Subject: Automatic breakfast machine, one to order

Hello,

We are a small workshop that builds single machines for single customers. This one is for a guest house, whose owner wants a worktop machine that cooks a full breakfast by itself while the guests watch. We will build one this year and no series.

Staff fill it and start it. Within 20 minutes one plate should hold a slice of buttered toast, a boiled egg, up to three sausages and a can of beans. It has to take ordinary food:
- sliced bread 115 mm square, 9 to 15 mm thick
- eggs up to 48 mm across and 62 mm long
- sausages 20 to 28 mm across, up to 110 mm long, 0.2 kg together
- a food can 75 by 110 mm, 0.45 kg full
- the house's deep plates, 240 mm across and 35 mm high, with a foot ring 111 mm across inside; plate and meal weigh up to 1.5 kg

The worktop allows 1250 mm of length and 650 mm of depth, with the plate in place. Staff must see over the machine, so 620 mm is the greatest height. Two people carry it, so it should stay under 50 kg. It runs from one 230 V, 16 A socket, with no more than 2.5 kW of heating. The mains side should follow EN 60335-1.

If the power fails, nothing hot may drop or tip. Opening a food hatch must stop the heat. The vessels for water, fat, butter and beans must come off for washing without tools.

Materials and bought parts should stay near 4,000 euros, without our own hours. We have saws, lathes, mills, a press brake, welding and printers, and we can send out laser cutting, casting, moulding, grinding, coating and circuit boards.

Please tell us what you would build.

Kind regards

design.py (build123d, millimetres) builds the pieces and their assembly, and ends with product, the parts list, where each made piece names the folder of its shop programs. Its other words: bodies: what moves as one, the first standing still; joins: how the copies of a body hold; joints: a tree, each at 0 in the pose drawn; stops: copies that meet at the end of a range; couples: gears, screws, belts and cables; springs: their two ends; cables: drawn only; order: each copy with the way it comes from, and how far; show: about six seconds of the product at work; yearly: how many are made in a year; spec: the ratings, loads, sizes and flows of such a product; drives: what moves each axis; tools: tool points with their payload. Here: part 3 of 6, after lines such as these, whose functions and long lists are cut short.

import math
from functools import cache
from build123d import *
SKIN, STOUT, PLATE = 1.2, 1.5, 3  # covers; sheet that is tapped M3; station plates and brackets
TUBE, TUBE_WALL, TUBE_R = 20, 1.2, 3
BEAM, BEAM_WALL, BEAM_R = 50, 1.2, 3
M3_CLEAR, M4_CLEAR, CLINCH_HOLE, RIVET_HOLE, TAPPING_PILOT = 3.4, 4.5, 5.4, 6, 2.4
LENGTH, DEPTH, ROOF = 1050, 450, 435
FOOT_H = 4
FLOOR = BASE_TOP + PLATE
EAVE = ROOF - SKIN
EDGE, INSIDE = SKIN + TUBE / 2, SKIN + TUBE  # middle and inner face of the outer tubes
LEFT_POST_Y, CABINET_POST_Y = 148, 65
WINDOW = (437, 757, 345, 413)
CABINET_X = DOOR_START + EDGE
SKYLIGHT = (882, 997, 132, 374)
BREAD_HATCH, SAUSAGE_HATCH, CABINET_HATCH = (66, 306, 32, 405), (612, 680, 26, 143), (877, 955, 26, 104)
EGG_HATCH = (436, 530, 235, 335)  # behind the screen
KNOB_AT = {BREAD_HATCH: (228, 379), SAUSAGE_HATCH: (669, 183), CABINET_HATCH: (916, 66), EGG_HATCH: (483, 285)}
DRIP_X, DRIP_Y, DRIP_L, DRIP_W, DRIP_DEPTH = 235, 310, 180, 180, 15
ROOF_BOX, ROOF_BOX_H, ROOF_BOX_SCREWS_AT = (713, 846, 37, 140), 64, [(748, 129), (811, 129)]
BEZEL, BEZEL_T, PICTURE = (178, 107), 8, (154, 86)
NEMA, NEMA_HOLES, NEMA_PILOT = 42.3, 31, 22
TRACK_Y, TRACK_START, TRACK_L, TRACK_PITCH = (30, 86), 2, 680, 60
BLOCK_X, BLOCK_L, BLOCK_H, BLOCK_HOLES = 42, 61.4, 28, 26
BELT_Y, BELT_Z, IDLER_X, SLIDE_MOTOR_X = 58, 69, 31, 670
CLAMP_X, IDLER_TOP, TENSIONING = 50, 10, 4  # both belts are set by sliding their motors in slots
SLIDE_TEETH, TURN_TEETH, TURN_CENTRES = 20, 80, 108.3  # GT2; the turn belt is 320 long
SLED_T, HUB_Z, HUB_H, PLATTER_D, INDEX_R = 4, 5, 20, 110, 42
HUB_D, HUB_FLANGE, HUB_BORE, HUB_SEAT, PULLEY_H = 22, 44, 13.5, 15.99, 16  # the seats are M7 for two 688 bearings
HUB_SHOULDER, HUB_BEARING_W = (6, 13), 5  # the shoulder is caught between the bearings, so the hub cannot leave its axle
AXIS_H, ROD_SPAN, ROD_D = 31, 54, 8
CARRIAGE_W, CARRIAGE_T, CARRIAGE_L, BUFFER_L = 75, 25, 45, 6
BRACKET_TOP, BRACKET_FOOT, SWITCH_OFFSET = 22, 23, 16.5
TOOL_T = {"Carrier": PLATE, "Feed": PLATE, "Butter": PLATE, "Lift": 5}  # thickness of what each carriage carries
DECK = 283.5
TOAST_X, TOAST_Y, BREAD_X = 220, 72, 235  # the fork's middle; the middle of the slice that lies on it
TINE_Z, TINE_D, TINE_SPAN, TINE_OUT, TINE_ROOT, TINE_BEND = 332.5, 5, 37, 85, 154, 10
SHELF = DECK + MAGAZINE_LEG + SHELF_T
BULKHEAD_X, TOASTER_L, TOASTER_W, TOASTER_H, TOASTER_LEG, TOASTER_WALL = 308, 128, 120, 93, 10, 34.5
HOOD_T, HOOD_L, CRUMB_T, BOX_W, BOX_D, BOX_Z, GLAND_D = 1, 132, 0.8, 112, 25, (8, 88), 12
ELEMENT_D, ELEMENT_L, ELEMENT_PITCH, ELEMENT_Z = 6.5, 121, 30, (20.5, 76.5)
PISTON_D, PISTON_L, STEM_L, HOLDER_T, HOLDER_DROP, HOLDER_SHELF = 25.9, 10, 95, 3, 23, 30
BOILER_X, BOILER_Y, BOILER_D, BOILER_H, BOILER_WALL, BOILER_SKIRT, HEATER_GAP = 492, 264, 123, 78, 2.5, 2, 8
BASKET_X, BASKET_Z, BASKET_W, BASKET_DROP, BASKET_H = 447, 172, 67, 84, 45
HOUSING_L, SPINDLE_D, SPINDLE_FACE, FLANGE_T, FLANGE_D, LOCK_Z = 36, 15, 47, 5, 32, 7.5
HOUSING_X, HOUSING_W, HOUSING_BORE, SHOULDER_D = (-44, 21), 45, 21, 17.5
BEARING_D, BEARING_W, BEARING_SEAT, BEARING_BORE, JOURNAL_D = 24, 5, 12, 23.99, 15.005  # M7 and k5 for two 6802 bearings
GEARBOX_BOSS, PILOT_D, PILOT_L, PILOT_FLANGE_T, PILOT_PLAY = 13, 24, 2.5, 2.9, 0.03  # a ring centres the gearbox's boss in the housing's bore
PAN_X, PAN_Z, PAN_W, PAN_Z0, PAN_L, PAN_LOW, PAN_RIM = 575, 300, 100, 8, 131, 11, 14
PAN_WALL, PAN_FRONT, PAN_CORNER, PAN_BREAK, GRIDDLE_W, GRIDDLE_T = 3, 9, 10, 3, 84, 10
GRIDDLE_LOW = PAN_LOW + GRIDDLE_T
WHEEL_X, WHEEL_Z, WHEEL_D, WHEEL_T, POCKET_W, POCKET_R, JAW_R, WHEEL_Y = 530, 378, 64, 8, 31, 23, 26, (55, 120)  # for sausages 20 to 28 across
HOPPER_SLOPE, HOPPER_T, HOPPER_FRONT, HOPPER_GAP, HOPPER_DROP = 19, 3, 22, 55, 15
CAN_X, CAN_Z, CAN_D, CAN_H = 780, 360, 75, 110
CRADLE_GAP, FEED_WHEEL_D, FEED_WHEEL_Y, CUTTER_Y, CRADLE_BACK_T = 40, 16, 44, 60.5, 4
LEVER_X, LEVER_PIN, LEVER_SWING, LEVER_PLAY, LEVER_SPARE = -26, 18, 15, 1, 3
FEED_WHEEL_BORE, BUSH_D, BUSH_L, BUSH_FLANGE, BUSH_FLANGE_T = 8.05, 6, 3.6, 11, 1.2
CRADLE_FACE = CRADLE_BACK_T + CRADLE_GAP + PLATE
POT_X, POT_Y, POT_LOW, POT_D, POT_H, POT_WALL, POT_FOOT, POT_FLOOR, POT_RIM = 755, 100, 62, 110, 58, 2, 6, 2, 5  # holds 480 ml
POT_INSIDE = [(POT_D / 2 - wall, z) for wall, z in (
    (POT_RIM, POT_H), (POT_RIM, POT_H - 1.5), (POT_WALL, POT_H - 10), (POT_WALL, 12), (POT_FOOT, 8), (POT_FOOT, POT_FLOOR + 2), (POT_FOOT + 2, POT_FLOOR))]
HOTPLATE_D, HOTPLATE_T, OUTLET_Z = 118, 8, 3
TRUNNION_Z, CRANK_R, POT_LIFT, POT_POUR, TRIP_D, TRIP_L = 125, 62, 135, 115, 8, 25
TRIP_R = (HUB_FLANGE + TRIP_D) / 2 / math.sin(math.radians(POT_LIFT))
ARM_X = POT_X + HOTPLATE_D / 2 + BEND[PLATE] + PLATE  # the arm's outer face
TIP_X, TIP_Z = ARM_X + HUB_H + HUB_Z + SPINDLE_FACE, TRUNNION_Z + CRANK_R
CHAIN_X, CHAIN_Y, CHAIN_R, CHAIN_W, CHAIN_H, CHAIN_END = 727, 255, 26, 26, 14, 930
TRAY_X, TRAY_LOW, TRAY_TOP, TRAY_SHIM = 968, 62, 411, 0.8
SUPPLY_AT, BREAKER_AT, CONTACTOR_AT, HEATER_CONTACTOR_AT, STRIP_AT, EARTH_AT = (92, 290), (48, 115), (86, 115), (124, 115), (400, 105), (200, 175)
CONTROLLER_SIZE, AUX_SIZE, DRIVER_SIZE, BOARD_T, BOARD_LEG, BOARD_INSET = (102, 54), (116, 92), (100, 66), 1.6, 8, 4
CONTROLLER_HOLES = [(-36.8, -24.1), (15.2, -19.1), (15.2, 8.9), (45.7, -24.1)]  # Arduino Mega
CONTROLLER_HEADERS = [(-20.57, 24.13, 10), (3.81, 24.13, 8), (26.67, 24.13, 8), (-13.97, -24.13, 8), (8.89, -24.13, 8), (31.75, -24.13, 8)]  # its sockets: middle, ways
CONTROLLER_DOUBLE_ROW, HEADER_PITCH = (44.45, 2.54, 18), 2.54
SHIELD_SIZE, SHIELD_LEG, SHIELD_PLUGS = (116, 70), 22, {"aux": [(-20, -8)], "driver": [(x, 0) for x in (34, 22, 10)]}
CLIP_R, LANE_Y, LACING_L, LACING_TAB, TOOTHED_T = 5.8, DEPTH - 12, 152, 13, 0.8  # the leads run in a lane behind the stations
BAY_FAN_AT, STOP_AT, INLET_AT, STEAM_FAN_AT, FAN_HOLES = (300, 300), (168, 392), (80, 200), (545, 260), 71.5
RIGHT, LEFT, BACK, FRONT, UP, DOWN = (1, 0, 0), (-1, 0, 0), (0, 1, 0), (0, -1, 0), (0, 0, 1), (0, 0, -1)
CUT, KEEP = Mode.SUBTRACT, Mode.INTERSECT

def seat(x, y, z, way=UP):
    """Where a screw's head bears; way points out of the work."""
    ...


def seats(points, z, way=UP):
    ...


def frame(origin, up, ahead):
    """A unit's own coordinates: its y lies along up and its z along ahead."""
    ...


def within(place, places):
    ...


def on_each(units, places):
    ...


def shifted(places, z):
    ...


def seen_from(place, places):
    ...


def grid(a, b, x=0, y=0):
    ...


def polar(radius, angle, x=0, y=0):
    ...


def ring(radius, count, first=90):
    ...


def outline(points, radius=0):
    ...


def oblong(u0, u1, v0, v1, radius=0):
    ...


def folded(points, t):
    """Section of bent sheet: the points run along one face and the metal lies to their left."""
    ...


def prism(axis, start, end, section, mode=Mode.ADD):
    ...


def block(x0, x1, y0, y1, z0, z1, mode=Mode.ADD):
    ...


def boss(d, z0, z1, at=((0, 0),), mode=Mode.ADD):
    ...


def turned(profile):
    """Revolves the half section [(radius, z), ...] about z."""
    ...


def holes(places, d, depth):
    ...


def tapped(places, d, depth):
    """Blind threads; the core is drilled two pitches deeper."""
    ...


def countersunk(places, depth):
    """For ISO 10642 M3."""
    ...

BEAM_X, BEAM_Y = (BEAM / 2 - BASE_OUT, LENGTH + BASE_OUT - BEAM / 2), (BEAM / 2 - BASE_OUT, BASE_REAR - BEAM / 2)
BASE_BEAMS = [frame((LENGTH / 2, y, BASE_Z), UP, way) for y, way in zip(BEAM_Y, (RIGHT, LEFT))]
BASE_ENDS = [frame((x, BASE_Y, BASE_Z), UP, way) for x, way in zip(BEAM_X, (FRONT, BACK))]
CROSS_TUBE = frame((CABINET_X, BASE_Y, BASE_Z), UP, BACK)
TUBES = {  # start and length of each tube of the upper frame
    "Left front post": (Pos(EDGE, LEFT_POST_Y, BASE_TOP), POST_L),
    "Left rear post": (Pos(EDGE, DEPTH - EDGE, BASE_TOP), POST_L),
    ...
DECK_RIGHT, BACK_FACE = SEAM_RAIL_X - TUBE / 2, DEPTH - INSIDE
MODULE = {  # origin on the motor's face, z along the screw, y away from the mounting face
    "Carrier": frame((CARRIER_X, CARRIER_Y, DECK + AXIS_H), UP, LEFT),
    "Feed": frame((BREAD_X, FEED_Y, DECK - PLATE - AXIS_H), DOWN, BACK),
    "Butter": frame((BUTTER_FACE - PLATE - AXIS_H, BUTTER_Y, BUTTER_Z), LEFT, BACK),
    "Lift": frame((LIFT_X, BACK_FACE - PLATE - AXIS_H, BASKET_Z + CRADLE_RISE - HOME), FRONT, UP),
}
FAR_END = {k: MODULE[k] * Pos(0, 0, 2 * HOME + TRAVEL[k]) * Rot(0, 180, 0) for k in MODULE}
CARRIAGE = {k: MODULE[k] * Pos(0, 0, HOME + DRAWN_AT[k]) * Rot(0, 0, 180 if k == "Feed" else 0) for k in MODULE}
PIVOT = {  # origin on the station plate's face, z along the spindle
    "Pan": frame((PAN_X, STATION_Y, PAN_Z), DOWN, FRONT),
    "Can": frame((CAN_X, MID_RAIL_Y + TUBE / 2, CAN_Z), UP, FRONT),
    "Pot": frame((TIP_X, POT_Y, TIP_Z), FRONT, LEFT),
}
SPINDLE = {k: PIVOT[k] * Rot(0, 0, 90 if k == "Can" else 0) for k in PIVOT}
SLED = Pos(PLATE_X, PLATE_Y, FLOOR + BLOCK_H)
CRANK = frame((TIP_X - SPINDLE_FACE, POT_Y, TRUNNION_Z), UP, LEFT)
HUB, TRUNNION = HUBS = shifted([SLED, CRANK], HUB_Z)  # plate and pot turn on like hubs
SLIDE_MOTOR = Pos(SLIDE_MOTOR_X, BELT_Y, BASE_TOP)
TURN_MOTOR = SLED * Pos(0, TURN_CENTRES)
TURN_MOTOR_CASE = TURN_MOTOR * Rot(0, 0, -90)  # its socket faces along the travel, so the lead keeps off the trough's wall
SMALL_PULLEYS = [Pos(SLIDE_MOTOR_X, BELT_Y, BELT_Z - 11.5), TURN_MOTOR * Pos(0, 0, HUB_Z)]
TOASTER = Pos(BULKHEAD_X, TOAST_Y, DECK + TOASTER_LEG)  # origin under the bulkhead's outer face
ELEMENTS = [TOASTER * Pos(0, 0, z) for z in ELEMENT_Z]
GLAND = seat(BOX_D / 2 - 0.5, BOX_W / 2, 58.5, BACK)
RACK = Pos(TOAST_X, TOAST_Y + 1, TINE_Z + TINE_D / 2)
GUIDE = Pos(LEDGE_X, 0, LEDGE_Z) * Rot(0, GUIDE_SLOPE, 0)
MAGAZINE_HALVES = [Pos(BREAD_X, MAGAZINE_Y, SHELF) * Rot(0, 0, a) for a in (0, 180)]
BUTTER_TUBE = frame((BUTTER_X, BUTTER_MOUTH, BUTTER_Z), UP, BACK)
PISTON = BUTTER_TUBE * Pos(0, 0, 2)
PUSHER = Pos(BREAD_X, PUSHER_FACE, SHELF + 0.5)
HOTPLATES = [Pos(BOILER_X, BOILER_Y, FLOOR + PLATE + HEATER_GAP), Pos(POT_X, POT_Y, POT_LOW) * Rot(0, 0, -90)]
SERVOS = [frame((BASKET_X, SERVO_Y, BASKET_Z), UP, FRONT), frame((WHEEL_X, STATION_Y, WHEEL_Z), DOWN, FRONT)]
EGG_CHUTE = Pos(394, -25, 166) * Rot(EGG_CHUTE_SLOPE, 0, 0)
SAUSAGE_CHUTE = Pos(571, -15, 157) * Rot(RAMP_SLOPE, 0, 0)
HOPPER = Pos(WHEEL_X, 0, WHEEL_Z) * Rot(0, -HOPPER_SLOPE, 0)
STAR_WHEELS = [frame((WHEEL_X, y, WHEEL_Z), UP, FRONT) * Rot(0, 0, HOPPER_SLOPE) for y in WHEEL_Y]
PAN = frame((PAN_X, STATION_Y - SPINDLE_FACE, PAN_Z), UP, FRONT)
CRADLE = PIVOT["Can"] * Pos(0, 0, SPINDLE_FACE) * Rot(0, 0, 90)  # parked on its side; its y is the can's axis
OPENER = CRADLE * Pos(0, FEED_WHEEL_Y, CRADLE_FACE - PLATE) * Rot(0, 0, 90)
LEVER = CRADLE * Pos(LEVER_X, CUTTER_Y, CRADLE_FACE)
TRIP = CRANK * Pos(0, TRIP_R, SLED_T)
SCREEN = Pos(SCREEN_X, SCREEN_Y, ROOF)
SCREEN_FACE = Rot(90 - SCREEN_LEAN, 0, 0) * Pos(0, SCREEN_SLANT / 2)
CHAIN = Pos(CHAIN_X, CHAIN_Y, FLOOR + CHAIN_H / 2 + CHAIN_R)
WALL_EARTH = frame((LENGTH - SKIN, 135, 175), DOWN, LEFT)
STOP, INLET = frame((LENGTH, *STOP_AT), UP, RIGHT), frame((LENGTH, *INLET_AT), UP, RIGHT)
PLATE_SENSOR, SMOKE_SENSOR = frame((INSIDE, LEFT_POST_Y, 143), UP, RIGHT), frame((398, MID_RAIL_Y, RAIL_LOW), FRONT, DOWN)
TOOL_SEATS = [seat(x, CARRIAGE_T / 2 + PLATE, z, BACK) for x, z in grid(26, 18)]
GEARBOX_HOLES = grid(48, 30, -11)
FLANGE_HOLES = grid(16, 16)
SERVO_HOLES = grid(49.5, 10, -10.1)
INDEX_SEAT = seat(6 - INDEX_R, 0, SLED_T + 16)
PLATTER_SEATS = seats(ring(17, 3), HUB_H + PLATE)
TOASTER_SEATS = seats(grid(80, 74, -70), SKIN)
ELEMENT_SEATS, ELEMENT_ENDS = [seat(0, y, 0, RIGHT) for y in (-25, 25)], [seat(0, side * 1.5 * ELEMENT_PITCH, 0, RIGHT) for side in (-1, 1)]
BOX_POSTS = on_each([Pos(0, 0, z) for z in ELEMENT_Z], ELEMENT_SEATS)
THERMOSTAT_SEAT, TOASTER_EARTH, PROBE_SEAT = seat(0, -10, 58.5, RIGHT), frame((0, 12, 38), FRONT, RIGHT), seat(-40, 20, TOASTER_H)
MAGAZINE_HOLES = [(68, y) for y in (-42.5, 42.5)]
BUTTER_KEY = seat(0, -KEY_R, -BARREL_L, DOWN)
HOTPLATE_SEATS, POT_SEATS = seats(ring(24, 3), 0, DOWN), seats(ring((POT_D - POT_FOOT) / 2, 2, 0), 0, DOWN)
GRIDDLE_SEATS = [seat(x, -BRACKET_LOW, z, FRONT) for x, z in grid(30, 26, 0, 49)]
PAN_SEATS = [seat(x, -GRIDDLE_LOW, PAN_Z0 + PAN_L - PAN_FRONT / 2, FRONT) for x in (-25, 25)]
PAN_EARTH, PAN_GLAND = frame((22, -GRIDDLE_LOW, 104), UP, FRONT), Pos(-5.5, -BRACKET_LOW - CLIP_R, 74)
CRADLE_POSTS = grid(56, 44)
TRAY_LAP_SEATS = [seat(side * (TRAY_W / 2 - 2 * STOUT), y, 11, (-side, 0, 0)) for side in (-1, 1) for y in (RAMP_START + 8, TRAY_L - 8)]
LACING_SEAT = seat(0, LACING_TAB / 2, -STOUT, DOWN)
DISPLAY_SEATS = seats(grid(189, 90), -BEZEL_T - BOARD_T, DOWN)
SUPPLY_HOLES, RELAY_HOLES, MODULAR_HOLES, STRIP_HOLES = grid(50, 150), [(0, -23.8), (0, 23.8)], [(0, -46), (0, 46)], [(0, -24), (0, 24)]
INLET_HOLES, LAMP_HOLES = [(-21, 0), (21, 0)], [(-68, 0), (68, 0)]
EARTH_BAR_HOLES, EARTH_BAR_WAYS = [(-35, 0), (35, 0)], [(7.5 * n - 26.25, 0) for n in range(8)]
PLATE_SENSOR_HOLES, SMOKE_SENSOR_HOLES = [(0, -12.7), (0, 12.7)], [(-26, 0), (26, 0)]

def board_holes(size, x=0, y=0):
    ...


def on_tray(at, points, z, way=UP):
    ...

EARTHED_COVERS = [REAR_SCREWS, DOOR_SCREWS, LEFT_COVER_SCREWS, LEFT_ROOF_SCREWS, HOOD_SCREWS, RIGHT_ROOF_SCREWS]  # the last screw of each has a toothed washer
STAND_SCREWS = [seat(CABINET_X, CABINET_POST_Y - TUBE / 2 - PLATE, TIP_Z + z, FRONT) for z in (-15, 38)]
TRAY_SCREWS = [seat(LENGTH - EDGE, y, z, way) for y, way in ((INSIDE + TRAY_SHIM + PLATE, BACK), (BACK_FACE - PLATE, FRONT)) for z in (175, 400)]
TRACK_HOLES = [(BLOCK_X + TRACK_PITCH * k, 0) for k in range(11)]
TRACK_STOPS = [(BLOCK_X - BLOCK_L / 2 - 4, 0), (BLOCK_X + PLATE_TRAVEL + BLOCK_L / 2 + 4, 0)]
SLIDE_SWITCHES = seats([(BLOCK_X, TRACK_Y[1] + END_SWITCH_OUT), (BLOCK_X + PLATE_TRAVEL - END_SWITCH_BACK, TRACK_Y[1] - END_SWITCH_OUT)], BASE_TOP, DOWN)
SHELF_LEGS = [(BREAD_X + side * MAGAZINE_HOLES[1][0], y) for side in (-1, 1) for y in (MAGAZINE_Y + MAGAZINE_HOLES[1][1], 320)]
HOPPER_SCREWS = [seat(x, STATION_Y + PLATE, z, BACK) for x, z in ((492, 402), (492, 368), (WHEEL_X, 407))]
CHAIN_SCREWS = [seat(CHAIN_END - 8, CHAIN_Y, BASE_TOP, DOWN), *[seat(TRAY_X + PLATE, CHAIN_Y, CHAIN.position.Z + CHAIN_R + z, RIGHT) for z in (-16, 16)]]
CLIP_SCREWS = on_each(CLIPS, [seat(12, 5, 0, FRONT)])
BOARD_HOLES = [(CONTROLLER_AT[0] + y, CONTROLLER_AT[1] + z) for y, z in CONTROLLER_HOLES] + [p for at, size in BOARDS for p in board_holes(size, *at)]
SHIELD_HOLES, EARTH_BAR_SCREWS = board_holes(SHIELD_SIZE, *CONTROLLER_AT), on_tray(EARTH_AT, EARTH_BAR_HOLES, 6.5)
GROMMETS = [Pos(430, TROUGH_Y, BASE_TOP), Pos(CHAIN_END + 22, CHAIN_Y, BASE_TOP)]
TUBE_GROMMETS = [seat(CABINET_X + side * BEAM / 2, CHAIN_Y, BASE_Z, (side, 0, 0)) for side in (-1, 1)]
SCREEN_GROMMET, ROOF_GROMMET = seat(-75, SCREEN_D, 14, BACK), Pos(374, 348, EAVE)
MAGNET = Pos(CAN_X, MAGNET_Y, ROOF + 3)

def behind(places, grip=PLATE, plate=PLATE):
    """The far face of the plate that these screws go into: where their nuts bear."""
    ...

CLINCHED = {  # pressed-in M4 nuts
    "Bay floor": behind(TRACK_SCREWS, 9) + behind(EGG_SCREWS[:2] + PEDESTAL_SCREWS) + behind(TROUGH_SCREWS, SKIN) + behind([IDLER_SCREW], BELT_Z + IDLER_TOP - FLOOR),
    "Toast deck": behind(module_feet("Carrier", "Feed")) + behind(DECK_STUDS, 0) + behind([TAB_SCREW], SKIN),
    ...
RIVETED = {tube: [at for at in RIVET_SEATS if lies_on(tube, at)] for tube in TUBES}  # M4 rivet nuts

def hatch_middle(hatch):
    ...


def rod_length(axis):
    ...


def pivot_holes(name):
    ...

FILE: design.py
def make_pot_stand():
    """Screwed to the cabinet post, behind the door"""
    front = CABINET_POST_Y - TUBE / 2
    with BuildPart() as stand:
        prism("Z", TIP_Z - 27, TIP_Z + 50, folded([(TIP_X, POT_Y + 25), (TIP_X, front), (CABINET_X - 9, front)], PLATE))
        pivot_holes("Pot")
        holes(STAND_SCREWS, M4_CLEAR, PLATE)
    return stand.part


def make_pot_crank():
    with BuildPart() as crank:
        with BuildSketch():
            add(outline([(-12, -12), (12, -12), (19, CRANK_R + 18), (-19, CRANK_R + 18)], 8))
        extrude(amount=SLED_T)
        holes(seats([(0, 0), (0, TRIP_R)], SLED_T), 4, SLED_T)
        holes(within(Pos(0, CRANK_R), seats(FLANGE_HOLES, SLED_T)), M4_CLEAR, SLED_T)
    return crank.part


def make_pot_arm():
    """Hangs from the crank's hub. The trip meets its front edge to pour; its foot balances the lug for the cable clip"""
    low, end, w, lug = POT_LOW - PLATE - TRUNNION_Z, HUB_H + ARM_X - POT_X + 22, HUB_FLANGE / 2, -TRIP_D / 2
    with BuildPart() as arm:
        prism("X", -42, 39, folded([(low, end), (low, HUB_H), (24, HUB_H)], PLATE))
        side = [(39, low - 5), (39, low + 12), (w, low + 22), (w, 24), (-w, 24), (-w, lug), (-42, lug), (-42, -34), (-30, low + 12), (-30, low - 5)]
        prism("Z", HUB_H, end, outline(side, 3), KEEP)
        holes([seat(0, 0, HUB_H + PLATE)], 12, PLATE)
        holes(seen_from(TRUNNION, CLIP_SCREWS[:1]), 3, PLATE + 1)
        countersunk(PLATTER_SEATS + seen_from(TRUNNION, within(HOTPLATES[1] * Pos(0, 0, -PLATE), HOTPLATE_SEATS)), PLATE)
    return arm.part


def make_bean_pot():
    """Thin-walled, with an inward rim against slopping. Two thumb screws hold it on its hotplate, and it comes off for washing."""
    r = POT_D / 2
    with BuildPart() as pot:
        turned([(0, 0), (r, 0), (r, POT_H - 0.8), (r - 0.8, POT_H), *POT_INSIDE, (0, POT_FLOOR)])
        tapped(POT_SEATS, 3, 5)
    return pot.part


# ---------------------------------------------------------------- Electrics
@cache
def make_lacing_bar():
    """Hangs from a top tube; the leads are tied to it."""
    with BuildPart() as bar:
        prism("X", -8, 8, folded([(LACING_TAB, 0), (-STOUT, 0), (-STOUT, -LACING_L)], STOUT))
        for z in range(20, LACING_L - 10, 20):
            prism("Y", -STOUT, 0, oblong(-2.5, 2.5, -z - 6, -z + 6, 2), CUT)
        holes([LACING_SEAT], M4_CLEAR, STOUT)
    return bar.part


def make_electrical_tray():
    out, front = LENGTH - 3, INSIDE + TRAY_SHIM  # shims take up its play between the posts
    with BuildPart() as tray:
        prism("Z", TRAY_LOW, TRAY_TOP, folded([(out, BACK_FACE), (TRAY_X, BACK_FACE), (TRAY_X, front), (out, front)], PLATE))
        prism("Y", BACK_FACE - PLATE, BACK_FACE, oblong(TRAY_X + 17, LENGTH - 26, 74, 402, 6), CUT)  # the leads come in here
        prism("Y", front, front + PLATE, oblong(TRAY_X + 17, LENGTH - 26, 74, 402, 6), CUT)
        holes(TRAY_SCREWS + CHAIN_SCREWS[1:] + on_tray(SUPPLY_AT, SUPPLY_HOLES, 0), M4_CLEAR, PLATE)
        holes(CLINCHED["Electrical tray"], CLINCH_HOLE, PLATE)
        holes(on_tray((0, 0), BOARD_HOLES + SHIELD_HOLES, 0) + on_tray(STRIP_AT, STRIP_HOLES, 0), 3, PLATE)
        holes(on_tray((CHAIN_Y, CHAIN.position.Z + CHAIN_R), [(0, 0)], 0), 20, PLATE)
    return tray.part


def bare_board(size, screw_holes=None):
    with BuildPart() as board:
        with BuildSketch():
            Rectangle(*size)
            with Locations(*screw_holes or board_holes(size)):
                Circle(1.6, mode=CUT)
        extrude(amount=BOARD_T)
    return board.part


@cache
def make_driver_board():
    return bare_board(DRIVER_SIZE)


def make_auxiliary_board():
    return bare_board(AUX_SIZE)


def make_controller_shield():
    """Plugs onto the controller's sockets and gives each ribbon a keyed header."""
    return bare_board(SHIELD_SIZE)


# ---------------------------------------------------------------- Bought parts
HEADS = {  # head's diameter and height, key
    "ISO4762": {3: (5.5, 3, 2.5), 4: (7, 4, 3)},
    "ISO7380": {3: (5.7, 1.65, 2), 4: (7.6, 2.2, 2.5)},
    "ISO10642": {3: (6.72, 1.86, 2), 4: (8.96, 2.48, 2.5)},
    "ISO4026": {3: (3, 0, 1.5), 4: (4, 0, 2)},
    "TAPPING": {2.9: (5.5, 2.4, 2), 3.5: (6.7, 2.9, 2.5), 4.2: (8, 3.5, 3)},
}


def hexagon(across, z0, z1, mode=Mode.ADD):
    prism("Z", z0, z1, outline(ring(across / math.sqrt(3), 6, 0)), mode)


@cache
def make_screw(name):
    standard, size = name.split()
    d, length = map(float, size.lstrip("M").split("x"))
    across, high, key = HEADS[standard][d]
    r, head = d / 2, across / 2
    tip = [(0, -length), (0.3, -length), (r, 0.8 * d - length)] if standard == "TAPPING" else [(0, -length), (0.78 * r, -length), (r, 0.12 * d - length)]
    top = {
        "ISO4762": [(r, 0), (head, 0), (head, 0.9 * high), (0.9 * head, high), (0, high)],
        "ISO7380": [(r, 0), (head, 0), (head, 0.15 * high), (0.8 * head, 0.6 * high), (0.45 * head, high), (0, high)],
        "ISO10642": [(r, -high), (head, 0), (0, 0)],
        "ISO4026": [(r, 0), (0, 0)],
        "TAPPING": [(r, 0), (head, 0), (head, 0.58 * high), (0.65 * head, high), (0, high)],
    }[standard]
    with BuildPart() as screw:
        turned(tip + top)
        hexagon(key, top[-1][1] - 0.4 * d, top[-1][1], CUT)
    return screw.part


@cache
def make_ring(bore, outside, length):
    """Washers, spacers, bushes and bearing rings."""
    with BuildPart() as part:
        boss(outside, 0, length)
        if bore:
            boss(bore, 0, length, mode=CUT)
    return part.part


@cache
def make_standoff(d, length):
    """Male and female; the stud points to -z."""
    with BuildPart() as standoff:
        hexagon({3: 5.5, 4: 7}[d], 0, length)
        boss(d, -6, 0)
        boss(d, length - 6.5, length, mode=CUT)
    return standoff.part


def make_lid_magnet():
    with BuildPart() as magnet:
        boss(30, -8, 0)
        with Locations(seat(0, 0, -8, DOWN)):
            CounterSinkHole(M4_CLEAR / 2, 4.5, counter_sink_angle=90)
    return magnet.part


@cache
def make_foot():
    with BuildPart() as foot:
        turned([(0, 0), (10, 0), (8.4, -FOOT_H), (0, -FOOT_H)])
    return foot.part


@cache
def make_grommet(panel):
    with BuildPart() as grommet:
        turned([(5.5, -1.5), (9, -1.5), (9, 0), (7, 0), (7, panel), (9, panel), (9, panel + 1.5), (5.5, panel + 1.5)])
    return grommet.part


@cache
def make_stepper(length, shaft):
    """NEMA 17 case; its socket faces +y."""
    with BuildPart() as motor:
        block(-NEMA / 2, NEMA / 2, -NEMA / 2, NEMA / 2, -length, 0)
        chamfer(motor.edges().filter_by(Axis.Z), 4.5)
        boss(NEMA_PILOT, 0, 2)
        block(-8, 8, NEMA / 2, NEMA / 2 + 5, 1 - length, 8 - length)
        boss(shaft + 0.1, -12, 2, mode=CUT)
        boss(3, -4.5, 0, grid(NEMA_HOLES, NEMA_HOLES), CUT)
    return motor.part


@cache
def make_motor_shaft(d, inside, out, flat):
    """Its flat faces -y."""
    with BuildPart() as shaft:
        boss(d, -inside, out)
        chamfer(shaft.edges().filter_by(GeomType.CIRCLE), 0.3)
        if flat:
            block(-d, d, -d, flat - d / 2, 3, out, CUT)
    return shaft.part


def screw_length(axis):
    return rod_length(axis) + PLATE


@cache
def make_lead_nut():
    with BuildPart() as nut:
        boss(10.2, -5, 10)
        boss(22, -3.5, 0)
        boss(8.1, -5, 10, mode=CUT)
        boss(3, -3.5, 0, ring(8, 4), CUT)
    return nut.part


@cache
def make_worm_stepper():
    """Worm box with its NEMA 17 motor at -x; the socket faces -z."""
    with BuildPart() as drive:
        prism("Z", -44, 0, oblong(-40, 18, -21, 21, 3))
        with BuildSketch(Plane.YZ.offset(-40)) as stator:
            with Locations((0, -22)):
                Rectangle(NEMA, NEMA)
            chamfer(stator.vertices(), 4.5)
        extrude(amount=-40)
        block(-79, -72, -8, 8, -48, -43)
        boss(GEARBOX_BOSS, 0, 2)
        boss(8.1, -30, 2, mode=CUT)
        boss(4, -8, 0, GEARBOX_HOLES, CUT)
    return drive.part


def make_opener_motor():
    with BuildPart() as drive:
        prism("Z", -36, 0, oblong(-40, 18, -20, 20, 3))
        with BuildSketch(Plane.YZ.offset(-40)):
            with Locations((0, -18)):
                Circle(17.5)
        extrude(amount=-57)
        block(-104, -97, -12, 12, -30, -6)  # encoder and socket
        boss(13, 0, 1)
        boss(8.1, -30, 1, mode=CUT)
        boss(3, -6, 0, GEARBOX_HOLES, CUT)
    return drive.part


@cache
def make_servo():
    with BuildPart() as case:
        prism("Z", -26.7, 10, oblong(-30.3, 10.1, -10, 10, 1))
        prism("Z", 0, 2.5, oblong(-37.35, 17.15, -10, 10, 1.6))
        boss(13, 10, 11.6)
        boss(6.3, 6, 11.6, mode=CUT)
        boss(4.4, 0, 2.5, SERVO_HOLES, CUT)
    return case.part


@cache
def make_servo_output():
    """The spline with its coupler for a 6 mm axle."""
    with BuildPart() as output:
        turned([(0, 6.1), (2.95, 6.1), (2.95, 12), (7, 12), (7, 32), (3.01, 32), (3.01, 20), (0, 20)])
        holes([seat(0, -7, 27, FRONT)], 3, 7)
    return output.part


@cache
def make_flanged_bush():
    with BuildPart() as bush:
        turned([(3.02, -6), (5, -6), (5, 0), (7, 0), (7, 2), (3.02, 2)])
    return bush.part


@cache
def make_clinch_nut():
    with BuildPart() as nut:
        turned([(2, -0.9), (CLINCH_HOLE / 2, -0.9), (CLINCH_HOLE / 2, 0), (3.95, 0), (3.95, 2), (2, 2)])
    return nut.part


@cache
def make_rivet_nut():
    """The collar that folds out behind the wall is not drawn"""
    r = RIVET_HOLE / 2
    with BuildPart() as nut:
        turned([(2.35, 0), (r + 0.5, 0), (r, -0.5), (r, -9), (2, -9), (2, -4), (2.35, -4)])
    return nut.part


@cache
def make_track():
    """Size 15 profile rail."""
    with BuildPart() as rail:
        half = [(7.5, 0), (7.5, 5), (5.5, 7), (5.5, 10), (7.5, 12), (7.5, 14), (6.5, 15)]
        prism("X", TRACK_START, TRACK_START + TRACK_L, outline(half + [(-y, z) for y, z in half[::-1]]))
        boss(M4_CLEAR, 0, 15, TRACK_HOLES, CUT)
        boss(7.5, 9, 15, TRACK_HOLES, CUT)
        boss(3, 8, 15, TRACK_STOPS, CUT)
    return rail.part


@cache
def make_track_block():
    with BuildPart() as carriage:
        block(-19.7, 19.7, -17, 17, 4.3, BLOCK_H)
        block(-BLOCK_L / 2, BLOCK_L / 2, -16.5, 16.5, 4.5, BLOCK_H - 1)
        half = [(7.55, 0), (7.55, 5.05), (5.55, 7.05), (5.55, 9.95), (7.55, 11.95), (7.55, 14.05), (6.55, 15.05)]
        prism("X", -BLOCK_L, BLOCK_L, outline(half + [(-y, z) for y, z in half[::-1]]), CUT)
        boss(4, BLOCK_H - 5, BLOCK_H, grid(BLOCK_HOLES, BLOCK_HOLES), CUT)
    return carriage.part


@cache
def make_stud(d, high, stud, thread=3):
    """A round body on a threaded stud: buffers, thermostats and probes."""
    with BuildPart() as part:
        boss(d, 0, high)
        boss(thread, -stud, 0)
    return part.part


@cache
def make_pulley(teeth, bore, hub):
    tip = teeth / math.pi - 0.254
    with BuildPart() as pulley:
        with BuildSketch(Plane.XY.offset(8)):
            Circle(tip)
            with PolarLocations(tip, teeth):
                Rectangle(1.5, 1.15, mode=CUT)
        extrude(amount=7)
        boss(hub, 0, 7)
        boss(round(2 * tip + 4), 7, 8)
        boss(round(2 * tip + 4), 15, 16)
        boss(bore, 0, 16, mode=CUT)
        holes([seat(0, -hub / 2, 3.5, FRONT)], 3, hub / 2)
    return pulley.part


def make_idler():
    tip = SLIDE_TEETH / math.pi - 0.254
    with BuildPart() as idler:
        turned([(4.55, -4.5), (8, -4.5), (8, -3.5), (tip, -3.5), (tip, 3.5), (8, 3.5), (8, 4.5), (4.55, 4.5)])
    return idler.part


def make_idler_sleeve():
    with BuildPart() as sleeve:
        turned([(2.1, FLOOR - BELT_Z), (6, FLOOR - BELT_Z), (6, -4.7), (4.5, -4.7), (4.5, 4.7), (6, 4.7), (6, IDLER_TOP), (2.1, IDLER_TOP)])
    return sleeve.part

def make_belt(teeth_a, teeth_b, centres):
    """GT2, 6 wide, round pulleys at the origin and at x = centres; its teeth are not drawn"""

    def loop(grow):
        a, b = teeth_a / math.pi + grow, teeth_b / math.pi + grow
        lean = math.degrees(math.acos((a - b) / centres))
        p, q, r, s = polar(a, lean), polar(a, -lean), polar(b, -lean, centres), polar(b, lean, centres)
        return Face(Wire([Edge.make_three_point_arc(p, (-a, 0), q), Edge.make_line(q, r), Edge.make_three_point_arc(r, (centres + b, 0), s), Edge.make_line(s, p)]))

    with BuildPart() as belt:
        prism("Z", -3, 3, loop(0.45))
        prism("Z", -3, 3, loop(-0.25), CUT)
    return belt.part


@cache
def make_switch():
    """Inductive, M5 x 0.5; it senses at z = 0 and its lead leaves at the top."""
    with BuildPart() as switch:
        boss(5, 0, 26)
    return switch.part


@cache
def make_nut(d, across, high):
    with BuildPart() as nut:
        hexagon(across, 0, high)
        boss(d, 0, high, mode=CUT)
    return nut.part


@cache
def make_lock_nut(d, across, hexagon_high, high):
    with BuildPart() as nut:
        hexagon(across, 0, hexagon_high)
        boss(across - 0.4, hexagon_high, high)
        boss(d, 0, high, mode=CUT)
    return nut.part


def make_index_sensor():
    with BuildPart() as sensor:
        block(-14, 4, -5, 5, -16, 0)
        block(-14, -5, -5, 5, 0, 3)
        boss(M3_CLEAR, -16, 0, mode=CUT)
    return sensor.part


def make_dinner_plate():
    with BuildPart() as plate:
        foot = PLATTER_D / 2 + 0.5
        turned([(0, 0), (foot, 0), (foot, -3), (foot + 4, -3), (foot + 5, 0), (82, 1), (120, 29), (120, 32), (117, 32), (80, 4.5), (0, 4)])
    return plate.part


def make_can():
    r, h = CAN_D / 2, CAN_H / 2
    with BuildPart() as can:
        turned([(0, 3 - h), (r - 1.5, 3 - h), (r - 1.5, -h), (r, -h), (r, 3 - h), (r - 1, 3 - h), (r - 1, h - 3), (r, h - 3), (r, h), (r - 1.5, h), (r - 1.5, 3.5 - h), (0, 3.5 - h)])
    return can.part


@cache
def make_toaster_element():
    """Sheathed and earthed by its flange; origin on the bulkhead's outer face."""
    p = ELEMENT_PITCH
    legs = [(6, -1.5 * p), (-ELEMENT_L, -1.5 * p), (-ELEMENT_L, -p / 2), (-22, -p / 2), (-22, p / 2), (-ELEMENT_L, p / 2), (-ELEMENT_L, 1.5 * p), (6, 1.5 * p)]
    with BuildPart() as element:
        with BuildLine() as path:
            FilletPolyline(*legs, radius=p / 2 - 1)
        with BuildSketch(Plane(path.line @ 0, z_dir=path.line % 0)):
            Circle(ELEMENT_D / 2)
        sweep(path=path.line)
        block(-SKIN - 3, -SKIN, -54, 54, -8, 8)
        with Locations(*shifted(ELEMENT_ENDS, 9)):
            Cylinder(1.5, 6)  # terminals
        holes(shifted(ELEMENT_SEATS, -SKIN), 3, 3)
    return element.part


def make_gland():
    with BuildPart() as gland:
        boss(GLAND_D, -6, 5)
        hexagon(14, 0, 3)
        hexagon(14, 5, 17)
        boss(5.5, -6, 17, mode=CUT)
    return gland.part


@cache
def make_hotplate():
    with BuildPart() as plate:
        r = HOTPLATE_D / 2
        turned([(0, 0), (r - 0.5, 0), (r, 0.5), (r, 3), (r - 0.8, 3), (r - 0.8, 4.5), (r, 4.5), (r, HOTPLATE_T - 0.5), (r - 0.5, HOTPLATE_T), (0, HOTPLATE_T)])
        with Locations(Rot(0, 0, 45) * Pos(0, r, OUTLET_Z) * Rot(90, 0, 0)):
            Cylinder(2.75, 12)  # sealed lead outlet
        holes(HOTPLATE_SEATS, 3, 6.5)
        holes(POT_SEATS, M3_CLEAR, HOTPLATE_T)
    return plate.part


def make_pan_hotplate():
    """Cast-in element; its terminals, thermostat and fuse lie in the closed box under it."""
    x, y, z = PAN_GLAND.position
    with BuildPart() as plate:
        block(-GRIDDLE_W / 2, GRIDDLE_W / 2, -GRIDDLE_LOW, -PAN_LOW, PAN_Z0, PAN_Z0 + PAN_L)
        prism("Y", y - 9, -GRIDDLE_LOW, oblong(x - 16, x + 16, z + 12, z + 48, 4))
        boss(11, z, z + 12, [(x, y)])  # gland
        holes([*shifted(GRIDDLE_SEATS, -PLATE - PAN_BREAK), PAN_EARTH], 4, 7.5)
        holes(PAN_SEATS, M4_CLEAR, GRIDDLE_T)
    return plate.part


@cache
def make_thumb_screw(d, length, head, rim, collar):
    with BuildPart() as screw:
        boss(d, -length, 0)
        boss(2 * d, 0, collar + rim)
        boss(head, collar, collar + rim)
    return screw.part


def make_cable_chain():
    """Origin in the middle of its bend. It rolls only when the tray is drawn out, and its links are drawn as one"""
    outer, inner, w = CHAIN_R + CHAIN_H / 2, CHAIN_R - CHAIN_H / 2, CHAIN_W / 2
    upper, lower = TRAY_X - CHAIN_X, CHAIN_END - CHAIN_X

    def band(a, b):
        points = [(0, b), (upper, b), (upper, a), (0, a)], [(0, -a), (lower, -a), (lower, -b), (0, -b)]
        edges = [Edge.make_line(p, q) for run in points for p, q in zip(run, run[1:])]
        return Face(Wire(edges + [Edge.make_three_point_arc((0, r), (-r, 0), (0, -r)) for r in (a, b)]))

    with BuildPart() as chain:
        prism("Y", -w, w, band(inner, outer))
        block(upper - 5, upper, -w, w, CHAIN_R - 22, CHAIN_R + 22)  # end bracket
        prism("Y", 3 - w, w - 3, band(inner + 1.5, outer - 2.5), CUT)
        gaps = [Pos(x, 0, CHAIN_R) for x in range(10, upper - 20, 20)] + [Pos(x, 0, -CHAIN_R) for x in range(10, lower - 20, 20)]
        with Locations(*gaps, *[Rot(0, -a, 0) * Pos(0, 0, CHAIN_R) for a in (22, 67, 112, 157)]):
            Box(9, CHAIN_W - 6, CHAIN_H + 2, mode=CUT)  # between the links' bars
            with Locations((0, 0, CHAIN_H / 2), (0, 0, -CHAIN_H / 2)):
                Box(3, CHAIN_W, 6, mode=CUT)
        holes(seen_from(CHAIN, CHAIN_SCREWS[:1]), 4, 6)
        holes(seen_from(CHAIN, CHAIN_SCREWS[1:]), 4, 8)
    return chain.part


def make_display():
    with BuildPart() as display:
        block(-BEZEL[0] / 2, BEZEL[0] / 2, -BEZEL[1] / 2, BEZEL[1] / 2, -BEZEL_T, 0)
        block(-99, 99, -BEZEL[1] / 2 + 3, BEZEL[1] / 2 - 3, -BEZEL_T - BOARD_T, -BEZEL_T)
        block(-PICTURE[0] / 2, PICTURE[0] / 2, -PICTURE[1] / 2, PICTURE[1] / 2, -1, 0, CUT)
        holes(DISPLAY_SEATS, 3.2, BOARD_T)
    return display.part


def make_display_glass():
    with BuildPart() as glass:
        block(-PICTURE[0] / 2, PICTURE[0] / 2, -PICTURE[1] / 2, PICTURE[1] / 2, -1, 0)
    return glass.part


@cache
def make_lamp():
    with BuildPart() as lamp:
        block(-75, 75, -6, 6, 0, 3)
        block(-62, 62, -5, 5, 3, 8)
        boss(M3_CLEAR, 0, 3, LAMP_HOLES, CUT)
    return lamp.part


@cache
def make_pad(length, width, height):
    """Lies on z = 0."""
    with BuildPart() as pad:
        prism("Z", 0, height, oblong(-length / 2, length / 2, -width / 2, width / 2, 1))
    return pad.part


def make_floor_lamp():
    with BuildPart() as lamp:
        prism("Z", 0, 6, oblong(-27, 27, -15, 15, 3))
        prism("Z", 6, 22, oblong(-21, 21, -12, 12, 6))
        fillet(lamp.edges().group_by(Axis.Z)[-1], 4)
    return lamp.part


def make_plate_sensor():
    """Its lens is in the narrow face at -x, and looks forward at the plate's rim"""
    with BuildPart() as sensor:
        prism("Z", 0, 7, oblong(-9, 8, -16, 16, 1))
        prism("Z", 7, 11, oblong(-9, 8, -8, 8, 1))
        boss(M3_CLEAR, 0, 7, PLATE_SENSOR_HOLES, CUT)
    return sensor.part


def make_smoke_sensor():
    with BuildPart() as sensor:
        prism("Z", 0, 3, oblong(-31, 31, -9, 9, 3))
        boss(40, 3, 18)
        fillet(sensor.edges().sort_by(Axis.Z)[-1], 4)
        boss(M3_CLEAR, 0, 3, SMOKE_SENSOR_HOLES, CUT)
    return sensor.part


def make_level_probe():
    """Clips over the boiler's rim; its origin is the boiler's."""
    r = BOILER_D / 2
    with BuildPart() as probe:
        block(r - 8, r + 4, -5, 5, BOILER_H - 10, BOILER_H + 8)
        add(make_ring(BOILER_D - 2 * BOILER_WALL, BOILER_D, BOILER_H), mode=CUT)
        boss(2, 58, BOILER_H - 10, [(r - 6, 0)])
    return probe.part


@cache
def make_fan():
    with BuildPart() as fan:
        prism("Z", -25, 0, oblong(-40, 40, -40, 40, 4))
        boss(76, -25, 0, mode=CUT)
        boss(35, -23, 0)
        block(-39, 39, -2, 2, -3, 0)
        block(-2, 2, -39, 39, -3, 0)
        with Locations((0, 0, -14)), PolarLocations(26, 7):
            Box(20, 18, 1.2, rotation=(40, 0, 0))
        boss(4.3, -25, 0, grid(FAN_HOLES, FAN_HOLES), CUT)
    return fan.part


def make_power_supply():
    with BuildPart() as supply:
        block(-57.5, 57.5, -107.5, 107.5, 0, 30)
        block(-55, 55, -107.5, -92, 16, 30, CUT)  # terminals
        with Locations((0, 20, 30)), GridLocations(0, 12, 1, 11):
            Box(80, 4, 2, mode=CUT)
        boss(4, 0, 4, SUPPLY_HOLES, CUT)
    return supply.part


@cache
def make_relay():
    with BuildPart() as relay:
        block(-22.5, 22.5, -30, 30, 0, 23)
        for y in (-30, 19):
            block(-5, 5, y, y + 11, 3, 23, CUT)
        boss(M4_CLEAR, 0, 3, RELAY_HOLES, CUT)
    return relay.part


@cache
def make_modular_case(lever=False):
    """Two-module breaker or contactor, with screw lugs."""
    with BuildPart() as case:
        block(-18, 18, -41, 41, 0, 48)
        block(-18, 18, -22.5, 22.5, 48, 66)
        block(-7, 7, -52, 52, 0, 3)
        boss(M4_CLEAR, 0, 3, MODULAR_HOLES, CUT)
        if lever:
            block(-12, 12, 0, 6, 66, 75)
    return case.part


def make_terminal_strip():
    with BuildPart() as strip:
        block(-10, 10, -36, 36, 0, 7)
        with Locations((0, 0, 11)), GridLocations(0, 12, 1, 6):
            Box(20, 6, 8)
        boss(M3_CLEAR, 0, 7, STRIP_HOLES, CUT)
    return strip.part


def make_earth_bar():
    with BuildPart() as bar:
        block(-40, 40, -4.5, 4.5, 0, 6.5)
        boss(5.5, 6.5, 9, EARTH_BAR_WAYS)
        boss(M4_CLEAR, 0, 6.5, EARTH_BAR_HOLES, CUT)
    return bar.part


@cache
def make_p_clip():
    with BuildPart() as clip:
        boss(2 * CLIP_R, -4, 4)
        block(0, 16, 5, CLIP_R, -4, 4)
        boss(8.5, -4, 4, mode=CUT)  # the lining grips the three leads
        holes([seat(12, 5, 0, FRONT)], M3_CLEAR, 1)
    return clip.part


@cache
def make_ring_terminal():
    with BuildPart() as tag:
        boss(8, 0, 0.8)
        block(-2.5, 2.5, -16, 0, 0, 0.8)
        block(-2.5, 2.5, -16, -8, 0, 4)
        boss(4.3, 0, 0.8, mode=CUT)
    return tag.part


def header_blocks():
    x, y, ways = CONTROLLER_DOUBLE_ROW
    return [(u, v, n * HEADER_PITCH, HEADER_PITCH) for u, v, n in CONTROLLER_HEADERS] + [(x, y, 2 * HEADER_PITCH, ways * HEADER_PITCH)]


def make_controller():
    w = CONTROLLER_SIZE[0] / 2
    with BuildPart() as controller:
        add(bare_board(CONTROLLER_SIZE, CONTROLLER_HOLES))
        for x, y, length, width in header_blocks():
            block(x - length / 2, x + length / 2, y - width / 2, y + width / 2, BOARD_T, 10)
            block(x - length / 2 + 0.7, x + length / 2 - 0.7, y - width / 2 + 0.7, y + width / 2 - 0.7, 3.5, 10, CUT)  # its contacts are drawn as one slot
        block(-w, 14 - w, 2, 14, BOARD_T, 12.5)  # USB
        block(-4, 10, -7, 7, BOARD_T, 3)
    return controller.part


def make_stop_button():
    with BuildPart() as button:
        turned([(0, -20), (11, -20), (11, 0), (14.75, 0), (14.75, 11), (9, 11), (9, 20), (20, 20), (20, 31), (14, 39), (0, 39)])
        block(-1.5, 1.5, 10, 12.8, -SKIN, 0)  # key
    return button.part


def make_stop_contacts():
    with BuildPart() as contacts:
        boss(29, -22, -SKIN)
        block(-15, 15, -19, 19, -47, -22)
        boss(22, -21, -SKIN, mode=CUT)
    return contacts.part


def make_inlet():
    with BuildPart() as inlet:
        prism("Z", 0, 3, oblong(-26.5, 26.5, -15, 15, 4))
        prism("Z", -24, 0, oblong(-16, 16, -12, 12, 2))
        prism("Z", -17, 3, oblong(-14.5, 14.5, -10.5, 10.5, 3), CUT)
        for x, y in ((-6.5, -4), (6.5, -4), (0, 4)):
            block(x - 2.4, x + 2.4, y - 1, y + 1, -17, -2)
        boss(M3_CLEAR, 0, 3, INLET_HOLES, CUT)
    return inlet.part


# ---------------------------------------------------------------- Where the small parts sit
HERE = [Pos()]
LIDS = [hatch_middle(hatch) for hatch in KNOB_AT]
KNOBS = [Pos(x, y, ROOF + SKIN) for x, y in KNOB_AT.values()]
KNOB_SCREWS = on_each(KNOBS, [seat(0, 0, -SKIN, DOWN)])
LID_EDGES = [(hatch[side < 0], hatch[3] - 28, side) for hatch, side in ((BREAD_HATCH, 1), (SAUSAGE_HATCH, -1), (EGG_HATCH, 1))]
LID_SWITCHES = [*[frame((x - 5 * side, y, EAVE), RIGHT, DOWN) for x, y, side in LID_EDGES], frame((ROOF_BOX[0] + 22, ROOF_BOX[3] + 2, EAVE), BACK, DOWN)]
LID_MAGNETS = [*[frame((x + 9 * side, y, ROOF), RIGHT, DOWN) for x, y, side in LID_EDGES], frame((ROOF_BOX[0] + 22, ROOF_BOX[3] - SKIN, ROOF + 4), UP, FRONT)]
TOOTHED = [cover[-1] for cover in EARTHED_COVERS]
COVER_SCREWS = [[*cover[:-1], cover[-1] * Pos(0, 0, TOOTHED_T)] for cover in EARTHED_COVERS]
FASCIA_TAPES = [frame((x, SKIN, (WINDOW[2] + WINDOW[3]) / 2), RIGHT, BACK) for x in (WINDOW[0] - 5, WINDOW[1] + 5)]
ROOF_TAPES = [frame(((SKYLIGHT[0] + SKYLIGHT[1]) / 2, y, EAVE), FRONT, DOWN) for y in (SKYLIGHT[2] - 5, SKYLIGHT[3] + 5)]
BOILER = HOTPLATES[0] * Pos(0, 0, HOTPLATE_T)
MAGNET_SCREW = [MAGNET * seat(0, 0, -8, DOWN)]
DISPLAY = SCREEN * SCREEN_FACE
PULLEY_SCREWS = on_each(SMALL_PULLEYS, [seat(0, -6, 3.5, FRONT)])
HUB_SCREW, AXLE_SCREWS, TRIP_SCREW = [HUB * seat(0, -17, 3.5, FRONT)], shifted(HUBS, HUB_SHOULDER[1] + HUB_BEARING_W + 0.8), shifted([TRIP], TRIP_L)
HUB_BEARINGS = on_each(HUBS, [Pos(0, 0, z) for z in (HUB_SHOULDER[0] - HUB_BEARING_W, HUB_SHOULDER[1])])
TURN_MOTOR_SCREWS = within(TURN_MOTOR, seats(grid(NEMA_HOLES, NEMA_HOLES), SLED_T))
ROD_PLACES = [Pos(x, 0, PLATE) for x in (-ROD_SPAN / 2, ROD_SPAN / 2)]
MODULE_SWITCHES = on_each(FAR_END.values(), [seat(SWITCH_OFFSET, 0, 0, DOWN)])
PIVOT_SWITCHES = on_each(PIVOT.values(), [seat(0, -HOUSING_W / 2, LOCK_Z, FRONT)])
SWITCHES = shifted(SLIDE_SWITCHES, -6.5) + shifted(MODULE_SWITCHES, -8) + shifted(PIVOT_SWITCHES, -14)  # each is set 1 from its target
TOOL_SCREWS = {k: within(CARRIAGE[k], shifted(TOOL_SEATS, TOOL_T[k] - PLATE)) for k in MODULE}
HOUSING_SEATS = seats(GEARBOX_HOLES, HOUSING_L - 4.5)
FLANGE_SCREWS = {k: within(PIVOT[k], seats(FLANGE_HOLES, SPINDLE_FACE + t)) for k, t in zip(PIVOT, (PLATE, CRADLE_BACK_T, SLED_T))}
LOCK_SCREWS = {k: [SPINDLE[k] * seat(-SPINDLE_D / 2, 0, LOCK_Z, LEFT)] for k in PIVOT}
PIVOT_BEARINGS = on_each(PIVOT.values(), [Pos(0, 0, z) for z in (BEARING_SEAT, HOUSING_L - BEARING_W)])
WORM_DRIVES = shifted(PIVOT.values(), -PLATE)
BUTTER_MOTOR = MODULE["Butter"] * Rot(0, 0, 90)
TOASTER_SCREWS, BOX_SCREWS = within(TOASTER, TOASTER_SEATS), within(TOASTER, shifted(BOX_POSTS, BOX_D + SKIN))
THERMOSTAT, PROBE, KEY_SCREW = TOASTER * THERMOSTAT_SEAT, TOASTER * PROBE_SEAT, [BUTTER_TUBE * BUTTER_KEY]
MAGAZINE_SCREWS = sorted(on_each(MAGAZINE_HALVES, seats(MAGAZINE_HOLES, SKIN)), key=lambda s: s.position.Y)
SHELF_SCREWS = MAGAZINE_SCREWS[2:] + seats(SHELF_LEGS[1::2], SHELF)
BOILER_SCREWS = within(Pos(BOILER_X, BOILER_Y, FLOOR), HOTPLATE_SEATS)
ARM_SCREWS = within(HOTPLATES[1] * Pos(0, 0, -PLATE), HOTPLATE_SEATS)
SERVO_SEATS, COUPLER_SCREWS = seats(SERVO_HOLES, 2.5), on_each(SERVOS, [seat(0, -7, 27, FRONT)])
WHEEL_SCREWS = on_each(STAR_WHEELS, [seat(7, 0, WHEEL_T / 2, RIGHT)])
FEED_WHEEL = OPENER * Pos(0, 0, PLATE + 0.5)
FEED_WHEEL_SCREW, OPENER_SCREWS = [FEED_WHEEL * seat(0, -7.5, 2.6, FRONT)], within(OPENER, seats(GEARBOX_HOLES, PLATE))
CRADLE_SCREWS, RING_SCREWS = within(CRADLE, seats(CRADLE_POSTS[::2], CRADLE_FACE)), within(CRADLE, seats(CRADLE_POSTS[1::2], CRADLE_FACE + 2))
CUTTER_SCREW, LEVER_SCREW = [LEVER * seat(-LEVER_X, 0, 0, DOWN)], shifted([LEVER], BUSH_L + BUSH_FLANGE_T)
LAP_SCREWS = within(SAUSAGE_CHUTE, TRAY_LAP_SEATS)
GRIDDLE_SCREWS = within(PAN, GRIDDLE_SEATS)
EARTH_POINTS = [WALL_EARTH, TOASTER * TOASTER_EARTH, PAN * PAN_EARTH]
TOASTER_EARTH_SCREW, PAN_EARTH_SCREW = behind(EARTH_POINTS[1:2], 0, SKIN), shifted(EARTH_POINTS[2:], 2 * TOOTHED_T)
SUPPLY_SCREWS, STRIP_SCREWS = on_tray(SUPPLY_AT, SUPPLY_HOLES, -PLATE, DOWN), on_tray(STRIP_AT, STRIP_HOLES, 7)
BOARD_SCREWS, SHIELD_SCREWS = on_tray((0, 0), BOARD_HOLES, BOARD_LEG + BOARD_T), on_tray((0, 0), SHIELD_HOLES, SHIELD_LEG + BOARD_T)
INLET_SCREWS = within(INLET, seats(INLET_HOLES, 3))

AT = {  # where each piece's copies stand
    # Base and frame
    "Base beam": BASE_BEAMS,
    "Base end": BASE_ENDS,
    "Base cross tube": [CROSS_TUBE],
    "Left front post": [TUBES["Left front post"][0]],
    "Left rear post": [TUBES["Left rear post"][0]],
    "Cabinet post": [TUBES["Cabinet post"][0]],
    "Right front post": [TUBES["Right front post"][0]],
    "Right rear post": [TUBES["Right rear post"][0]],
    "Front top tube": [TUBES["Front top tube"][0]],
    "Rear top tube": [TUBES["Rear top tube"][0]],
    "Left top tube": [TUBES["Left top tube"][0]],
    "Butter top tube": [TUBES["Butter top tube"][0]],
    "Seam top tube": [TUBES["Seam top tube"][0]],
    "Cabinet top tube": [TUBES["Cabinet top tube"][0]],
    "Right top tube": [TUBES["Right top tube"][0]],
    "Middle top tube": [TUBES["Middle top tube"][0]],
    "Rivet nut": [at for places in RIVETED.values() for at in places],
    "Foot": [Pos(LENGTH / 2 + x, y, FOOT_H) for x in (-490, 0, 490) for y in BEAM_Y],
    "Bay floor": HERE,
    "Clinch nut": [at for places in CLINCHED.values() for at in places],
    "Drip tray": [Pos(DRIP_X, DRIP_Y, FLOOR)],
    "Cabinet floor": HERE,
    # Covers
    "Left cover": HERE,
    "Left roof": HERE,
    "Hood": HERE,
    "Right cover": HERE,
    "Right wall": HERE,
    "Right roof": HERE,
    "Rear wall": HERE,
    "Fascia pane": HERE,
    "Roof pane": HERE,
    "Glazing tape": FASCIA_TAPES + ROOF_TAPES,
    "Bread lid": [LIDS[0]],
    "Sausage lid": [LIDS[1]],
    "Cabinet lid": [LIDS[2]],
    "Egg lid": [LIDS[3]],
    "Knob": KNOBS,
    "Lid switch": LID_SWITCHES,
    "Switch magnet": LID_MAGNETS,
    "Roof box": [hatch_middle(ROOF_BOX)],
    "Magnet bracket": HERE,
    "Lid magnet": [MAGNET],
    "Screen housing": [SCREEN],
    "Screen back": [SCREEN],
    "Display": [DISPLAY],
    "Display glass": [DISPLAY],
    # Plate stage
    "Rail": [Pos(0, y, FLOOR) for y in TRACK_Y],
    "Rail block": [Pos(BLOCK_X, y, FLOOR) for y in TRACK_Y],
    "Rail buffer": on_each([Pos(0, y, FLOOR) for y in TRACK_Y], seats(TRACK_STOPS, 15)),
    "Slide motor": [SLIDE_MOTOR],
    "Slide motor shaft": [SLIDE_MOTOR],
    "Turn motor": [TURN_MOTOR_CASE],
    "Turn motor shaft": [TURN_MOTOR],
    "Motor pulley": SMALL_PULLEYS,
    "Hub pulley": [HUB],
    "Idler": [Pos(IDLER_X, BELT_Y, BELT_Z)],
    "Idler sleeve": [Pos(IDLER_X, BELT_Y, BELT_Z)],
    "Slide belt": [Pos(IDLER_X, BELT_Y, BELT_Z)],
    "Turn belt": [HUB * Pos(0, 0, 11.5) * Rot(0, 0, 90)],
    "Plate carriage": [SLED],
    "Belt clamp": [SLED],
    "Stub axle": shifted([SLED, CRANK], SLED_T),
    "Hub bearing inner ring": HUB_BEARINGS,
    "Hub bearing outer ring": HUB_BEARINGS,
    "Hub spacer": shifted(HUBS, HUB_SHOULDER[0]),
    "Axle washer": shifted(HUBS, HUB_SHOULDER[1] + HUB_BEARING_W),
    "Turntable hub": HUBS,
    "Platter": [HUB],
    "Index magnet": [HUB * Pos(-INDEX_R - 4, 0, HUB_H)],
    "Index sensor": [SLED * INDEX_SEAT],
    "Dinner plate": [HUB * Pos(0, 0, HUB_H + PLATE)],
    "Plate sensor": [PLATE_SENSOR],
    "Cable trough": HERE,
    "Trough grommet": GROMMETS[:1],
    "Floor grommet": GROMMETS[1:],
    "Grommet": [*on_each(TUBE_GROMMETS, [Pos(0, 0, -BEAM_WALL)]), SCREEN * SCREEN_GROMMET, ROOF_GROMMET],
    "Home switch": SWITCHES,
    "Switch nut": SLIDE_SWITCHES + MODULE_SWITCHES + PIVOT_SWITCHES,
    # Screw modules
    "Axis bracket": [end[k] for k in MODULE for end in (MODULE, FAR_END)],
    "Axis carriage": list(CARRIAGE.values()),
    "Ball bush": on_each(CARRIAGE.values(), seats(grid(ROD_SPAN, 0)[::2], -CARRIAGE_L / 2)),
    "Rod buffer": [MODULE[k] * ROD_PLACES[1] * Pos(0, 0, z) for k in MODULE for z in (0, rod_length(k) - BUFFER_L)],
    "Carrier rod": within(MODULE["Carrier"], ROD_PLACES),
    "Carrier motor": [MODULE["Carrier"]],
    "Carrier lead screw": [MODULE["Carrier"]],
    "Carrier nut": [CARRIAGE["Carrier"] * Pos(0, 0, -CARRIAGE_L / 2)],
    "Feed rod": within(MODULE["Feed"], ROD_PLACES),
    "Feed motor": [MODULE["Feed"]],
    "Feed lead screw": [MODULE["Feed"]],
    "Feed nut": [CARRIAGE["Feed"] * Pos(0, 0, -CARRIAGE_L / 2)],
    "Butter rod": within(MODULE["Butter"], ROD_PLACES),
    "Butter motor": [BUTTER_MOTOR],
    "Butter lead screw": [MODULE["Butter"]],
    "Butter nut": [CARRIAGE["Butter"] * Pos(0, 0, -CARRIAGE_L / 2)],
    "Lift rod": within(MODULE["Lift"], ROD_PLACES),
    "Lift motor": [MODULE["Lift"]],
    "Lift lead screw": [MODULE["Lift"]],
    "Lift nut": [CARRIAGE["Lift"] * Pos(0, 0, -CARRIAGE_L / 2)],
    # Toast station
    "Toast deck": HERE,
    "Fork": [Pos(TOAST_X, TINE_ROOT, TINE_Z)],
    "Fork plate": [CARRIAGE["Carrier"]],
    "Toast rack": [RACK],
    "Pusher post": [CARRIAGE["Feed"]],
    "Pusher": [PUSHER],
    "Shelf leg": seats(SHELF_LEGS, DECK),
    "Magazine shelf": HERE,
    "Magazine half": MAGAZINE_HALVES,
    "Toaster leg": shifted(TOASTER_SCREWS, -SKIN - TOASTER_LEG),
    "Reflector": [TOASTER],
    "Toaster element": ELEMENTS,
    "Cover post": within(TOASTER, BOX_POSTS),
    "Terminal cover": [TOASTER],
    "Cable gland": [TOASTER * GLAND],
    "Gland nut": behind([TOASTER * GLAND], 0, SKIN),
    "Thermostat": [THERMOSTAT],
    "Probe": [PROBE],
    "Stud nut": behind([THERMOSTAT], 0, SKIN) + behind([PROBE], 0, HOOD_T),
    "Crumb tray": [TOASTER * Pos(0, 0, SKIN + HEADS["ISO7380"][4][1])],
    "Toaster hood": [TOASTER],
    "Stripper leaf": [TOASTER],
    "Toast guide": [GUIDE],
    "Butter plate": HERE,
    "Butter holder": HERE,
    "Butter tube": [BUTTER_TUBE],
    "Butter piston": [PISTON],
    "Butter stem": shifted([PISTON], PISTON_L),
    "Butter arm": [CARRIAGE["Butter"]],
    # Egg station
    "Egg plate": HERE,
    "Heater spacer": within(HOTPLATES[0], seats(ring(24, 3), -HEATER_GAP)),
    "Boiler hotplate": HOTPLATES[:1],
    "Egg boiler": [BOILER],
    "Level probe": [BOILER],
    "Servo": SERVOS,
    "Servo output": SERVOS,
    "Servo cradle": SERVOS[:1],
    "Flanged bush": [SERVOS[0] * Pos(0, 0, 42), seat(WHEEL_X, HOPPER_FRONT, WHEEL_Z, FRONT)],
    "Basket axle": [SERVOS[0] * Pos(0, 0, 20)],
    "Egg basket": [Pos(BASKET_X, BOILER_Y, BASKET_Z)],
    "Egg chute": [EGG_CHUTE],
    "Chute pedestal": HERE,
    # Worm pivots
    "Worm motor": WORM_DRIVES,
    "Worm motor shaft": on_each(SPINDLE.values(), [Pos(0, 0, -PLATE) * Rot(0, 0, -90)]),
    "Pilot ring": list(PIVOT.values()),
    "Pivot housing": list(PIVOT.values()),
    "Pivot bearing inner ring": PIVOT_BEARINGS,
    "Pivot bearing outer ring": PIVOT_BEARINGS,
    "Bearing spacer": shifted(PIVOT.values(), BEARING_SEAT + BEARING_W),
    "Inner spacer": shifted(PIVOT.values(), BEARING_SEAT + BEARING_W),
    "Pivot spindle": list(SPINDLE.values()),
    # Sausage station
    "Sausage plate": HERE,
    "Hopper spacer": shifted(HOPPER_SCREWS, -PLATE - HOPPER_GAP),
    "Sausage hopper": [HOPPER],
    "Star wheel": STAR_WHEELS,
    "Wheel axle": [SERVOS[1] * Pos(0, 0, 20)],
    "Pan bracket": [PAN],
    "Pan spacer": shifted(GRIDDLE_SCREWS, -PLATE - PAN_BREAK),
    "Pan hotplate": [PAN],
    "Frying pan": [PAN],
    "Pan screw": within(PAN, PAN_SEATS),
    "Sausage ramp": [SAUSAGE_CHUTE],
    "Sausage chute": [SAUSAGE_CHUTE],
    "Lap nut": behind(LAP_SCREWS, STOUT, STOUT),
    "Lock nut": behind(within(SERVOS[1], SERVO_SEATS), 2.5) + behind([LEVER], 0) + shifted([MAGNET], STOUT),
    # Bean station
    "Can plate": HERE,
    "Cradle back": [CRADLE],
    "Cradle post": within(CRADLE, seats(CRADLE_POSTS, CRADLE_BACK_T)),
    "Can cradle": [CRADLE],
    "Can ring": [CRADLE],
    "Opener motor": [OPENER],
    "Opener motor shaft": [OPENER],
